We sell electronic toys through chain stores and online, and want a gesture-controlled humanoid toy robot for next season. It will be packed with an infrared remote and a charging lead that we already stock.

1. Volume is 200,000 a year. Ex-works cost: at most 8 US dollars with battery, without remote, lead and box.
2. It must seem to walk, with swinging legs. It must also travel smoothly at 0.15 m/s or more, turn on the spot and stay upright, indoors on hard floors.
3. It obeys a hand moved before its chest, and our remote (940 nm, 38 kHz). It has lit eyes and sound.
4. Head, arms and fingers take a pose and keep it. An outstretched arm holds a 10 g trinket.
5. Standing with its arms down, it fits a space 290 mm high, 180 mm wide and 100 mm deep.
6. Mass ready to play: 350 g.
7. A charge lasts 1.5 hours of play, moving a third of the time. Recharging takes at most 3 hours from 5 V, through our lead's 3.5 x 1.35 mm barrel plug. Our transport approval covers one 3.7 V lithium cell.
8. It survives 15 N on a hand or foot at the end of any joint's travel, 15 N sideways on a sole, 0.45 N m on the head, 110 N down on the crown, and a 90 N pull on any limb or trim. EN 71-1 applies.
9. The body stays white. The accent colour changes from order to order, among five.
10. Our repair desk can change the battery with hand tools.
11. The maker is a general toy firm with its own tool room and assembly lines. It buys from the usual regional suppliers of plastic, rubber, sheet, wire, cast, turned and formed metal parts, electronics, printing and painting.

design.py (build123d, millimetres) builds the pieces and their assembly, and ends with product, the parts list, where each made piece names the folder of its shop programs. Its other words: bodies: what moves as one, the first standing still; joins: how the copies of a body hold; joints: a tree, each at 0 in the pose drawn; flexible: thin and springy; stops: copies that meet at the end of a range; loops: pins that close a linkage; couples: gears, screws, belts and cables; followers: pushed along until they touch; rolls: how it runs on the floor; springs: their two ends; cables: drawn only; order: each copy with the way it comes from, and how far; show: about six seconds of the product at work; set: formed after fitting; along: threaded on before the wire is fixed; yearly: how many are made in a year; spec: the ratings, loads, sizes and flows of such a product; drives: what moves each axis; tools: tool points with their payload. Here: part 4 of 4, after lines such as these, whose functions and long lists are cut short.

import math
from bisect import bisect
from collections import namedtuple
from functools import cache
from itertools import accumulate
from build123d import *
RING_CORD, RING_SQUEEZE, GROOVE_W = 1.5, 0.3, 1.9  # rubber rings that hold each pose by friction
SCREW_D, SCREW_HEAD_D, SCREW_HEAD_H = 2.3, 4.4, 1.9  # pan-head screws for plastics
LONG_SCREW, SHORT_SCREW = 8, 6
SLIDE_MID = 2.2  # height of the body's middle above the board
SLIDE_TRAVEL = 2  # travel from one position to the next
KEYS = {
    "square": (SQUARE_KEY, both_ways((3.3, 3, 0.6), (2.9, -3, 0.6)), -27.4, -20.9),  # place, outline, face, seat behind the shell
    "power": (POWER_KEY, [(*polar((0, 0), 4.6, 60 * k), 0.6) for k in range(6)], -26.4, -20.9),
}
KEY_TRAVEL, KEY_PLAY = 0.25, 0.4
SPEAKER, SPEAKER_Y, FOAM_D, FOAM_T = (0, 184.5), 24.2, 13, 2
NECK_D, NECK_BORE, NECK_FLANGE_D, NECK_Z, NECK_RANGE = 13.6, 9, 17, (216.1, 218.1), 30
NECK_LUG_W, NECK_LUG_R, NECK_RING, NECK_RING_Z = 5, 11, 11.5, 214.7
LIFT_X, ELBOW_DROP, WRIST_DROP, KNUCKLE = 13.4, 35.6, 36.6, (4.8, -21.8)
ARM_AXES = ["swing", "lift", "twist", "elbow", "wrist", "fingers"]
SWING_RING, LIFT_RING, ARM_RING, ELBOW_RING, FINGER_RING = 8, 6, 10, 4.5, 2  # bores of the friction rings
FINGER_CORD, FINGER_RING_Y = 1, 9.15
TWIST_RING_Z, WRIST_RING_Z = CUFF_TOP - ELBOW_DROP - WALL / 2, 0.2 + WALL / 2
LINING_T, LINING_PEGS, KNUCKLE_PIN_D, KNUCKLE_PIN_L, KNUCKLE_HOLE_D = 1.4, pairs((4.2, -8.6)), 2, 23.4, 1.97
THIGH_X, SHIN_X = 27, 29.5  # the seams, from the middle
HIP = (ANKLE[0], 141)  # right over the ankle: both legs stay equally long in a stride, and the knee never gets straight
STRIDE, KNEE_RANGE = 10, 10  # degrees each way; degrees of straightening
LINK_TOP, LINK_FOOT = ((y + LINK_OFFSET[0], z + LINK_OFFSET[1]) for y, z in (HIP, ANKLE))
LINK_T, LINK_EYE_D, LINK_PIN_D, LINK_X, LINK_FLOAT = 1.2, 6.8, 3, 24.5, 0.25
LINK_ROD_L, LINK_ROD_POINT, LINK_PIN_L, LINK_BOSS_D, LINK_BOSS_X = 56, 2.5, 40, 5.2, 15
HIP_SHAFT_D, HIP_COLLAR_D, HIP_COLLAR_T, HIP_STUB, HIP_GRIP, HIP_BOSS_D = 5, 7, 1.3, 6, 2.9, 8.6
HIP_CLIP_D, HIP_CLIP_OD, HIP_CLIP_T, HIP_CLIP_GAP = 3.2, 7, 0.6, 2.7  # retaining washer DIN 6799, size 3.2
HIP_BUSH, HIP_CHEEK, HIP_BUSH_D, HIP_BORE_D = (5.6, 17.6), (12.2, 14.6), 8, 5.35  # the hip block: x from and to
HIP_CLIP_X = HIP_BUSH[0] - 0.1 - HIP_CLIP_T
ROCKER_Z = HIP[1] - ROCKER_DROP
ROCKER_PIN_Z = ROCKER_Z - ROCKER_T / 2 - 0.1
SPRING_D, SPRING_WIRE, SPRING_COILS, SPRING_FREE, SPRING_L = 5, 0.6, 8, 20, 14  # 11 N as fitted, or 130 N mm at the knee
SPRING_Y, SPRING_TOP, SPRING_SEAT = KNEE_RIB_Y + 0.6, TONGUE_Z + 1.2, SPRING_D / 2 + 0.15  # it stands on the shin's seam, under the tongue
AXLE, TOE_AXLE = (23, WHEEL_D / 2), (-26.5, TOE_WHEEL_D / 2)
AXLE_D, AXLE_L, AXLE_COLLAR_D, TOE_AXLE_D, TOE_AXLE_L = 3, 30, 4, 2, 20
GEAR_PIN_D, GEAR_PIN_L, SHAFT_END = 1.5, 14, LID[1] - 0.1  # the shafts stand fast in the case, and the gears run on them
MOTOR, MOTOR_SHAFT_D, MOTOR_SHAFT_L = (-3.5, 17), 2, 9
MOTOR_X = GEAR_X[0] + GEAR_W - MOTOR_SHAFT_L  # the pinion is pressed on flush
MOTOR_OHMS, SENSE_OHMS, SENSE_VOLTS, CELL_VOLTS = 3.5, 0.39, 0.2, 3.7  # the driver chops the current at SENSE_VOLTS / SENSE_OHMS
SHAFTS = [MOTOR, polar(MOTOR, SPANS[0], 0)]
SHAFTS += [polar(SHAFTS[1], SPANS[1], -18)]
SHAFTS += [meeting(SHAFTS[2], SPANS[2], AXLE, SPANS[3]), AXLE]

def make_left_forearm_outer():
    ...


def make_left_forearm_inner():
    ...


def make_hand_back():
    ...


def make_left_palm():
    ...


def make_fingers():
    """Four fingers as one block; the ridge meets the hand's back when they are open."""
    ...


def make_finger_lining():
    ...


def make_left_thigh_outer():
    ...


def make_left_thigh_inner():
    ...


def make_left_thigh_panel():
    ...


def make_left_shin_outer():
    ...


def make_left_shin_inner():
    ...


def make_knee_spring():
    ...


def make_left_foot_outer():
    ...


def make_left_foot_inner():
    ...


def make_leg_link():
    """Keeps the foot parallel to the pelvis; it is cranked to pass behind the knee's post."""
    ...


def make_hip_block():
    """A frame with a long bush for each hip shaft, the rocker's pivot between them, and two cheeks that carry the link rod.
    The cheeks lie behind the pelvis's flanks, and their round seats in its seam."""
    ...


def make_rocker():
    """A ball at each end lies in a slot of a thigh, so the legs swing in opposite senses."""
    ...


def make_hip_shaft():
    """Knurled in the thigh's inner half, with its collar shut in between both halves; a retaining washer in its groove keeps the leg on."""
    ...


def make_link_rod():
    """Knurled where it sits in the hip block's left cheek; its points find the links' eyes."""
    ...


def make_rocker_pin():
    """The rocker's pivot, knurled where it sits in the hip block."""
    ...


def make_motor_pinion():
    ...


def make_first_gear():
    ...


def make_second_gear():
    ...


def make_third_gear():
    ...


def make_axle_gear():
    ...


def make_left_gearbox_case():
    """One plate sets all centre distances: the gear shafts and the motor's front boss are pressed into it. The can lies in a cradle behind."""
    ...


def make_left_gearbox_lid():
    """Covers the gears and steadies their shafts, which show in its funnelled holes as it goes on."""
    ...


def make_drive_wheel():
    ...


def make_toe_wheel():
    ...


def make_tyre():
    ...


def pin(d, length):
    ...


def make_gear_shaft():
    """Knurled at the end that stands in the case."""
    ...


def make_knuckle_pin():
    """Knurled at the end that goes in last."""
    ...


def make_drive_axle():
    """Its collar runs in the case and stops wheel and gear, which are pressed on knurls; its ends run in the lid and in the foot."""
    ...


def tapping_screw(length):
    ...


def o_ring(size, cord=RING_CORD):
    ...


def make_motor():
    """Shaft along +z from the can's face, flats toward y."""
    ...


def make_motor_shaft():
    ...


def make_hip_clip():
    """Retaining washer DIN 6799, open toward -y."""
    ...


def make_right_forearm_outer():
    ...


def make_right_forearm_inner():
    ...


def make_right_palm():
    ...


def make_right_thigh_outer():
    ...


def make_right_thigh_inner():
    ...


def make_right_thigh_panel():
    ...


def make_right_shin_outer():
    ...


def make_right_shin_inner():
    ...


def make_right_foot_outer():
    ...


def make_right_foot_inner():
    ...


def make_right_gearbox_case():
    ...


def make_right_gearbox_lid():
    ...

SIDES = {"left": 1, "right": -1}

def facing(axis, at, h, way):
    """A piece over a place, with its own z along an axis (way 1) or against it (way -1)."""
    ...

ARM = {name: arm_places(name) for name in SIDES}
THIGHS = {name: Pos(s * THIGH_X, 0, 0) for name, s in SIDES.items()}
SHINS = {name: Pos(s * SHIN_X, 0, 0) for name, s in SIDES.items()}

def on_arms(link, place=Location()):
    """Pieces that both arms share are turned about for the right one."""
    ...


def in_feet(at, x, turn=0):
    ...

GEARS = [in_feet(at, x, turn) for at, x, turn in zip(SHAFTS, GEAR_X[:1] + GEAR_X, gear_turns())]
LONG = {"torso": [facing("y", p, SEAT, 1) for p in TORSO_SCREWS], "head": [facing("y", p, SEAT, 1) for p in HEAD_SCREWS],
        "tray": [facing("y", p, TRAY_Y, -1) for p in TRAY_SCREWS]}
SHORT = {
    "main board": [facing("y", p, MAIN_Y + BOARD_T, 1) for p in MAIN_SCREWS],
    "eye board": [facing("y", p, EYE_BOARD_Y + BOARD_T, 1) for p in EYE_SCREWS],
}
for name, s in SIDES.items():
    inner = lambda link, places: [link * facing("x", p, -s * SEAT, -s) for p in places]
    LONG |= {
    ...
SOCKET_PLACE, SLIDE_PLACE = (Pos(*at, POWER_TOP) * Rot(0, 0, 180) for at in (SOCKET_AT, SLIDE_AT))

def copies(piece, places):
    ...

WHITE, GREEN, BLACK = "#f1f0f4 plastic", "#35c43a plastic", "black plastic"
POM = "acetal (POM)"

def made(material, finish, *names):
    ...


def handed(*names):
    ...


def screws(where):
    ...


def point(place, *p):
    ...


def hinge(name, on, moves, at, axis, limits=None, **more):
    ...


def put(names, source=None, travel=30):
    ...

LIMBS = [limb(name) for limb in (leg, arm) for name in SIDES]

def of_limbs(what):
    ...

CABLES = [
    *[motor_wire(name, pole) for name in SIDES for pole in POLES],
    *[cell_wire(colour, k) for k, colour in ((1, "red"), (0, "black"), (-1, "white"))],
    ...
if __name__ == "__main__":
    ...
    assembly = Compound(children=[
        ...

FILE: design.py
        *copies(o_ring(ARM_RING), on_arms("hand", Pos(0, 0, WRIST_RING_Z))),  # Wrist ring
        *copies(o_ring(FINGER_RING, FINGER_CORD), [place for s in (1, -1) for place in on_arms("fingers", facing("y", (0, 0), s * FINGER_RING_Y, 1))]),  # Finger ring
        ARM["left"]["fore"] * make_left_forearm_outer(),  # Left forearm outer-1
        ARM["left"]["fore"] * make_left_forearm_inner(),  # Left forearm inner-1
        ARM["right"]["fore"] * make_right_forearm_outer(),  # Right forearm outer-1
        ARM["right"]["fore"] * make_right_forearm_inner(),  # Right forearm inner-1
        *copies(make_hand_back(), on_arms("hand")),  # Hand back
        ARM["left"]["hand"] * make_left_palm(),  # Left palm-1
        ARM["right"]["hand"] * make_right_palm(),  # Right palm-1
        *copies(make_fingers(), on_arms("fingers")),  # Fingers
        *copies(make_finger_lining(), on_arms("fingers")),  # Finger lining
        *copies(make_knuckle_pin(), on_arms("hand", facing("y", KNUCKLE, -KNUCKLE_PIN_L / 2, 1))),  # Knuckle pin
        Pos() * make_hip_block(),  # Hip block-1
        *copies(make_hip_shaft(), [facing("x", HIP, s * THIGH_X, s) for s in (1, -1)]),  # Hip shaft
        *copies(o_ring(HIP_SHAFT_D), [facing("x", HIP, s * (HIP_BUSH[1] - GROOVE_W / 2), s) for s in (1, -1)]),  # Hip ring
        *copies(make_hip_clip(), [facing("x", HIP, x, 1) for x in (HIP_CLIP_X, -HIP_CLIP_X - HIP_CLIP_T)]),  # Hip clip
        facing("x", LINK_TOP, 0, 1) * make_link_rod(),  # Link rod-1
        Pos(0, HIP[0], ROCKER_Z) * make_rocker(),  # Rocker-1
        Pos(0, HIP[0], ROCKER_PIN_Z) * make_rocker_pin(),  # Rocker pin-1
        *copies(make_leg_link(), [Pos(s * LINK_X, 0, 0) for s in (1, -1)]),  # Leg link
        *copies(pin(LINK_PIN_D, LINK_PIN_L), in_feet(LINK_FOOT, -LINK_PIN_L / 2)),  # Link pin
        *copies(make_knee_spring(), [Pos(s * SHIN_X, SPRING_Y, SPRING_TOP - SPRING_L) for s in (1, -1)]),  # Knee spring
        THIGHS["left"] * make_left_thigh_outer(),  # Left thigh outer-1
        THIGHS["left"] * make_left_thigh_inner(),  # Left thigh inner-1
        THIGHS["left"] * make_left_thigh_panel(),  # Left thigh panel-1
        THIGHS["right"] * make_right_thigh_outer(),  # Right thigh outer-1
        THIGHS["right"] * make_right_thigh_inner(),  # Right thigh inner-1
        THIGHS["right"] * make_right_thigh_panel(),  # Right thigh panel-1
        SHINS["left"] * make_left_shin_outer(),  # Left shin outer-1
        SHINS["left"] * make_left_shin_inner(),  # Left shin inner-1
        SHINS["right"] * make_right_shin_outer(),  # Right shin outer-1
        SHINS["right"] * make_right_shin_inner(),  # Right shin inner-1
        SHINS["left"] * make_left_foot_outer(),  # Left foot outer-1
        SHINS["left"] * make_left_foot_inner(),  # Left foot inner-1
        SHINS["right"] * make_right_foot_outer(),  # Right foot outer-1
        SHINS["right"] * make_right_foot_inner(),  # Right foot inner-1
        SHINS["left"] * make_left_gearbox_case(),  # Left gearbox case-1
        SHINS["left"] * make_left_gearbox_lid(),  # Left gearbox lid-1
        SHINS["right"] * make_right_gearbox_case(),  # Right gearbox case-1
        SHINS["right"] * make_right_gearbox_lid(),  # Right gearbox lid-1
        *copies(make_motor(), in_feet(MOTOR, MOTOR_X, 90)),  # Motor
        *copies(make_motor_shaft(), in_feet(MOTOR, MOTOR_X)),  # Motor shaft
        *copies(make_motor_pinion(), GEARS[0]),  # Motor pinion
        *copies(make_first_gear(), GEARS[1]),  # First gear
        *copies(make_second_gear(), GEARS[2]),  # Second gear
        *copies(make_third_gear(), GEARS[3]),  # Third gear
        *copies(make_axle_gear(), GEARS[4]),  # Axle gear
        *copies(make_gear_shaft(), [place for at in SHAFTS[1:4] for place in in_feet(at, SHAFT_END - GEAR_PIN_L)]),  # Gear shaft
        *copies(make_drive_axle(), in_feet(AXLE, 0)),  # Drive axle
        *copies(make_drive_wheel(), in_feet(AXLE, 0)),  # Drive wheel
        *copies(make_tyre(), in_feet(AXLE, 0)),  # Tyre
        *copies(pin(TOE_AXLE_D, TOE_AXLE_L), in_feet(TOE_AXLE, -TOE_AXLE_L / 2)),  # Toe axle
        *copies(make_toe_wheel(), in_feet(TOE_AXLE, 0)),  # Toe wheel
        *copies(tapping_screw(LONG_SCREW), sum(LONG.values(), [])),  # Long screw
        *copies(tapping_screw(SHORT_SCREW), sum(SHORT.values(), [])),  # Short screw
    ])

FRONT, BACK = [0, -1, 0], [0, 1, 0]
TACT = "tactile switch 6 x 6 x 5, surface mount, 1.6 N"
SLIDE = "slide switch SPDT, 8.6 x 4.4, 2 mm travel, lever 4, right angle"
SOCKET = "DC barrel socket 3.5 x 1.35, for boards, 12 V 1 A"
LOUDSPEAKER = "small loudspeaker 28 x 5, 8 ohm, 0.5 W"
DC_MOTOR = "small brushed DC motor 130, 3.7 V, 13000 rpm, with knurled shaft and 100 nF suppressor"
RINGS = {"Neck": NECK_RING, "Shoulder": SWING_RING, "Lift": LIFT_RING, "Twist": ARM_RING, "Elbow": ELBOW_RING, "Wrist": ARM_RING, "Hip": HIP_SHAFT_D}
product = {
    "name": "Gesture-sensing toy robot",
    "yearly": 200000,
    "pieces": {
        **made("ABS", WHITE, "Torso front", "Torso rear", "Head front", "Head rear", "Upper arm outer", "Upper arm inner", "Hand back", "Fingers", "Cell tray",
               *handed("elbow link outer", "elbow link inner", "forearm outer", "forearm inner", "thigh outer", "thigh inner", "shin outer", "shin inner",
                       "foot outer", "foot inner")),
        **made("ABS", GREEN, "Front crest", "Rear crest", "Brow", "Ear", "Square key", "Power key", "Finger lining",
               *handed("front rib", "rear rib", "pad front", "pad rear", "palm", "thigh panel")),
        **made("ABS", BLACK, "Eye mask", "Sensor sleeve"),
        "Chest plate": {"folder": "chest_plate", "material": "ABS", "finish": "#cfd0d8 paint", "set": True},
        **made("PC", "#5c2a30 clear", "Visor"),
        **made("PC", "#ff3a28 plastic", "Light guide"),
        **made("PC", BLACK, "Emitter window", "Receiver window"),
        **made(POM, "white plastic", "Shoulder stub", "Hip block", "First gear", "Third gear", *handed("gearbox case", "gearbox lid")),
        **made("PA6", "#e6dfc8 plastic", "Motor pinion", "Second gear", "Axle gear"),
        **made("PA6-GF30", "#e6dfc8 plastic", "Rocker"),
        **made("structural steel S355", "zinc steel", "Leg link"),
        **made("spring steel", "steel", "Knee spring"),
        **made(POM, BLACK, "Toe wheel", "Drive wheel"),
        **made("TPE", "black rubber", "Tyre"),
        **made("cold-heading steel C10C", "zinc steel", "Hip shaft", "Link rod", "Rocker pin", "Drive axle", "Gear shaft", "Knuckle pin"),
        **made("FR4", "green", "Main board", "Eye board", "Power board"),
        "Long screw": {"bought": f"TAPPING {SCREW_D}x{LONG_SCREW}"},
        "Short screw": {"bought": f"TAPPING {SCREW_D}x{SHORT_SCREW}"},
        "Toe axle": {"bought": f"ISO2338 {TOE_AXLE_D}x{TOE_AXLE_L}"},
        "Hip clip": {"bought": f"DIN6799 {HIP_CLIP_D}"},
        "Link pin": {"bought": f"ISO2338 {LINK_PIN_D}x{LINK_PIN_L}"},
        **{f"{joint} ring": {"bought": f"ORING {size}x{RING_CORD}"} for joint, size in RINGS.items()},
        "Finger ring": {"bought": f"ORING {FINGER_RING}x{FINGER_CORD}"},
        "Motor": {"bought": DC_MOTOR, "material": "steel", "finish": "zinc steel", "grams": 16.6},
        "Motor shaft": {"bought": DC_MOTOR, "material": "steel", "finish": "steel", "grams": 0.27},
        "Cell": {"bought": "lithium polymer pouch cell 503040, 3.7 V, 600 mAh, 5 C, with protection board and thermistor",
                 "material": "foil pouch, lithium polymer", "finish": "silver foil", "grams": 13},
        "Cell tape": {"bought": "double-sided foam tape 30 x 20 x 0.5", "material": "foam", "finish": "white", "grams": 0.05},
        "Speaker pad": {"bought": f"self-adhesive foam pad {FOAM_D} x {FOAM_T}", "material": "foam", "finish": "black", "grams": 0.03},
        "Speaker basket": {"bought": LOUDSPEAKER, "material": "zinc steel", "finish": "zinc steel", "grams": 5.2},
        "Speaker cone": {"bought": LOUDSPEAKER, "material": "paper or polyester film", "finish": "black", "grams": 0.16, "flexible": True},
        "Speaker gasket": {"bought": LOUDSPEAKER, "material": "grey board", "finish": "grey", "grams": 0.08},
        "Speaker terminals": {"bought": LOUDSPEAKER, "material": "epoxy board with solder pads", "finish": "green", "grams": 0.03},
        "Tactile switch": {"bought": TACT, "material": "pa6", "finish": BLACK, "grams": 0.25},
        "Tactile plunger": {"bought": TACT, "material": "pom", "finish": "grey plastic", "grams": 0.03},
        "Slide switch": {"bought": SLIDE, "material": "zinc steel", "finish": "zinc steel", "grams": 0.37},
        "Slide lever": {"bought": SLIDE, "material": "pom", "finish": BLACK, "grams": 0.04},
        "Charging socket": {"bought": SOCKET, "material": "pbt", "finish": BLACK, "grams": 0.41},
        "Socket contacts": {"bought": SOCKET, "material": "brass, nickel-plated", "finish": "nickel", "grams": 0.16},
    },
    "bodies": {
        "torso": ["Torso front-1", "Torso rear-1"],
        "head": ["Head front-1", "Head rear-1", "Front crest-1", "Rear crest-1", "Brow-1", "Visor-1", "Eye mask-1", "Light guide-1", "Eye board-1", "Ear-1",
                 "Ear-2", *screws("head"), *screws("eye board")],
        "rocker": ["Rocker-1"],
        # Each key lies loose on its switch's plunger, with free play toward the chest
        "square key": ["Square key-1", "Tactile plunger-1"],
        "power key": ["Power key-1", "Tactile plunger-2"],
        "slide lever": ["Slide lever-1"],
        **{body: names for limb in LIMBS for body, names in limb["bodies"].items()},
    },
    "joins": [
        ["Chest plate-1", "Torso front-1", "stake"],
        *[[f"{rib}-1", f"Torso {half}-1", "glue"] for half in ("front", "rear") for rib in handed(f"{half} rib")],
        ["Front crest-1", "Head front-1", "glue"], ["Brow-1", "Head front-1", "glue"], ["Rear crest-1", "Head rear-1", "glue"],
        ["Tactile switch-1", "Main board-1", "solder"], ["Tactile switch-2", "Main board-1", "solder"],
        ["Socket contacts-1", "Power board-1", "solder"], ["Slide switch-1", "Power board-1", "solder"],
        ["Speaker pad-1", "Cell tray-1", "glue"], ["Cell tape-1", "Cell tray-1", "glue"], ["Cell-1", "Cell tape-1", "glue"],
        ["Rocker pin-1", "Hip block-1", "press"], ["Link rod-1", "Hip block-1", "press"],
        *of_limbs("joins"),
    ],
    "joints": [
        hinge("neck", "torso", "head", [0, 0, NECK_Z[0]], [0, 0, 1], [-NECK_RANGE, NECK_RANGE], holds_by=["Neck ring-1", "Head front-1"]),
        hinge("rocker", "torso", "rocker", [0, HIP[0], ROCKER_Z], [0, 0, 1]),
        *of_limbs("joints"),
        *[{"name": f"{name} key", "type": "slide", "on": "torso", "moves": f"{name} key", "at": [at[0], face, at[1]], "axis": BACK, "range": [0, KEY_TRAVEL]}
          for name, (at, _, face, _) in KEYS.items()],
        {"name": "main switch", "type": "slide", "on": "torso", "moves": "slide lever", "at": point(SLIDE_PLACE, 0, 0, SLIDE_MID), "axis": [-1, 0, 0],
         "range": [0, SLIDE_TRAVEL]},
    ],
    "stops": [*of_limbs("stops"), *[{"joint": "neck", "at": end, "between": ["Head rear-1", "Torso rear-1"]} for end in (-NECK_RANGE, NECK_RANGE)]],
    "loops": of_limbs("loops"),
    "couples": of_limbs("couples"),
    "followers": of_limbs("followers"),
    "springs": of_limbs("springs"),
    "drives": of_limbs("drives"),
    "tools": of_limbs("tools"),
    "rolls": {"along": FRONT, "wheels": [[f"{name} {wheel}", f"{piece}-{n}"] for n, name in enumerate(SIDES, 1)
                                         for wheel, piece in (("wheel", "Tyre"), ("toe wheel", "Toe wheel"))]},
    "cables": CABLES,
    "order": [
        *of_limbs("order"),
        {"group": "legs", "steps": [
            put("Hip block-1"), put("Link rod-1", [1, 0, 0], 60), put("Rocker-1", [0, 0, -1]), put("Rocker pin-1", [0, 0, -1]),
            put("@left leg", [1, 0, 0]), put("@right leg", [-1, 0, 0]), put(["Hip clip-1", "Hip clip-2"], [0, 0, 1])]},
        {"group": "main board", "steps": [put("Main board-1"), *[put([f"Tactile switch-{k}", f"Tactile plunger-{k}"], FRONT) for k in (1, 2)],
                                          put("Sensor sleeve-1", FRONT)]},
        {"group": "chest", "steps": [
            put("Torso front-1"), put("Chest plate-1", FRONT), put([f"{rib}-1" for rib in handed("front rib")], FRONT),
            put(["Square key-1", "Power key-1", "Emitter window-1", "Emitter window-2", "Receiver window-1"], BACK), put("@main board", BACK),
            put(screws("main board"), BACK)]},
        {"group": "power board", "steps": [put("Power board-1"), put(["Charging socket-1", "Socket contacts-1"], [0, 0, 1]),
                                           put(["Slide switch-1", "Slide lever-1"], [0, 0, 1])]},
        {"group": "face", "steps": [
            put("Head front-1"), put(["Front crest-1", "Brow-1"], FRONT), put("Visor-1", BACK), put("Eye mask-1", BACK), put("Light guide-1", BACK),
            put("Eye board-1", BACK), put(screws("eye board"), BACK), put(["Ear-1", "Ear-2"], BACK)]},
        {"group": "tray", "steps": [put("Cell tray-1"), put("Speaker pad-1", BACK)]},
        put("Torso rear-1"), put([f"{rib}-1" for rib in handed("rear rib")], BACK),
        put([f"Speaker {part}-1" for part in ("basket", "cone", "gasket", "terminals")], FRONT), put("@tray", FRONT), put(screws("tray"), FRONT),
        put("Cell tape-1", FRONT), put("Cell-1", FRONT), put("@power board", FRONT, 40),
        put("@legs", FRONT, 70), put("@left arm", FRONT, 60), put("@right arm", FRONT, 60), put("@chest", FRONT, 60), put(screws("torso"), BACK, 40),
        put("Neck ring-1", [0, 0, 1]), put("@face", FRONT, 40), put("Head rear-1", BACK), put("Rear crest-1", BACK), put(screws("head"), BACK),
    ],
    "show": [
        {"move": {"power key": KEY_TRAVEL}, "light": True, "seconds": 0.3},
        {"move": {"power key": 0, "left hip": -STRIDE, "roll": 20}, "seconds": 0.5},
        {"move": {"left hip": STRIDE, "roll": 60}, "seconds": 0.6},
        {"move": {"left hip": -STRIDE, "roll": 100}, "seconds": 0.6},
        {"move": {"left hip": 0, "roll": 200}, "seconds": 0.8},
        {"move": {"neck": 25, "left swing": 80, "left elbow": 45, "left fingers": -40, "right lift": 50, "right elbow": -50, "right fingers": -40}, "seconds": 1},
        {"move": {"neck": -25, "left lift": 40, "left twist": -45, "left wrist": 60, "right swing": 45, "right twist": -50, "right wrist": -60,
                  "right elbow": 10}, "seconds": 1},
        {"move": {"neck": 0, **{f"{name} {axis}": 0 for name in SIDES for axis in ARM_AXES}}, "seconds": 1},
        {"move": {"roll": 0}, "seconds": 1.2},
    ],
    "spec": {"size": [None, 90, 260], "grams": 350, "volts": CELL_VOLTS, "run_hours": 1.5, "loads": [
        # Toy abuse loads: 15 N on a hand or a foot against each stop, 0.45 N m on the head, 110 N on the crown.
        {"joint": "left hip", "newton_metres": 1.6}, {"joint": "left knee", "newton_metres": 0.85}, {"joint": "left ankle", "newton_metres": 0.75},
        {"joint": "left swing", "newton_metres": 1.4}, {"joint": "left lift", "newton_metres": 1.3}, {"joint": "left elbow", "newton_metres": 0.9},
        {"joint": "neck", "newton_metres": 0.45}, {"on": "Head front-1", "newtons": 110, "way": [0, 0, -1], "at": [0, -2, 258]}]},
}
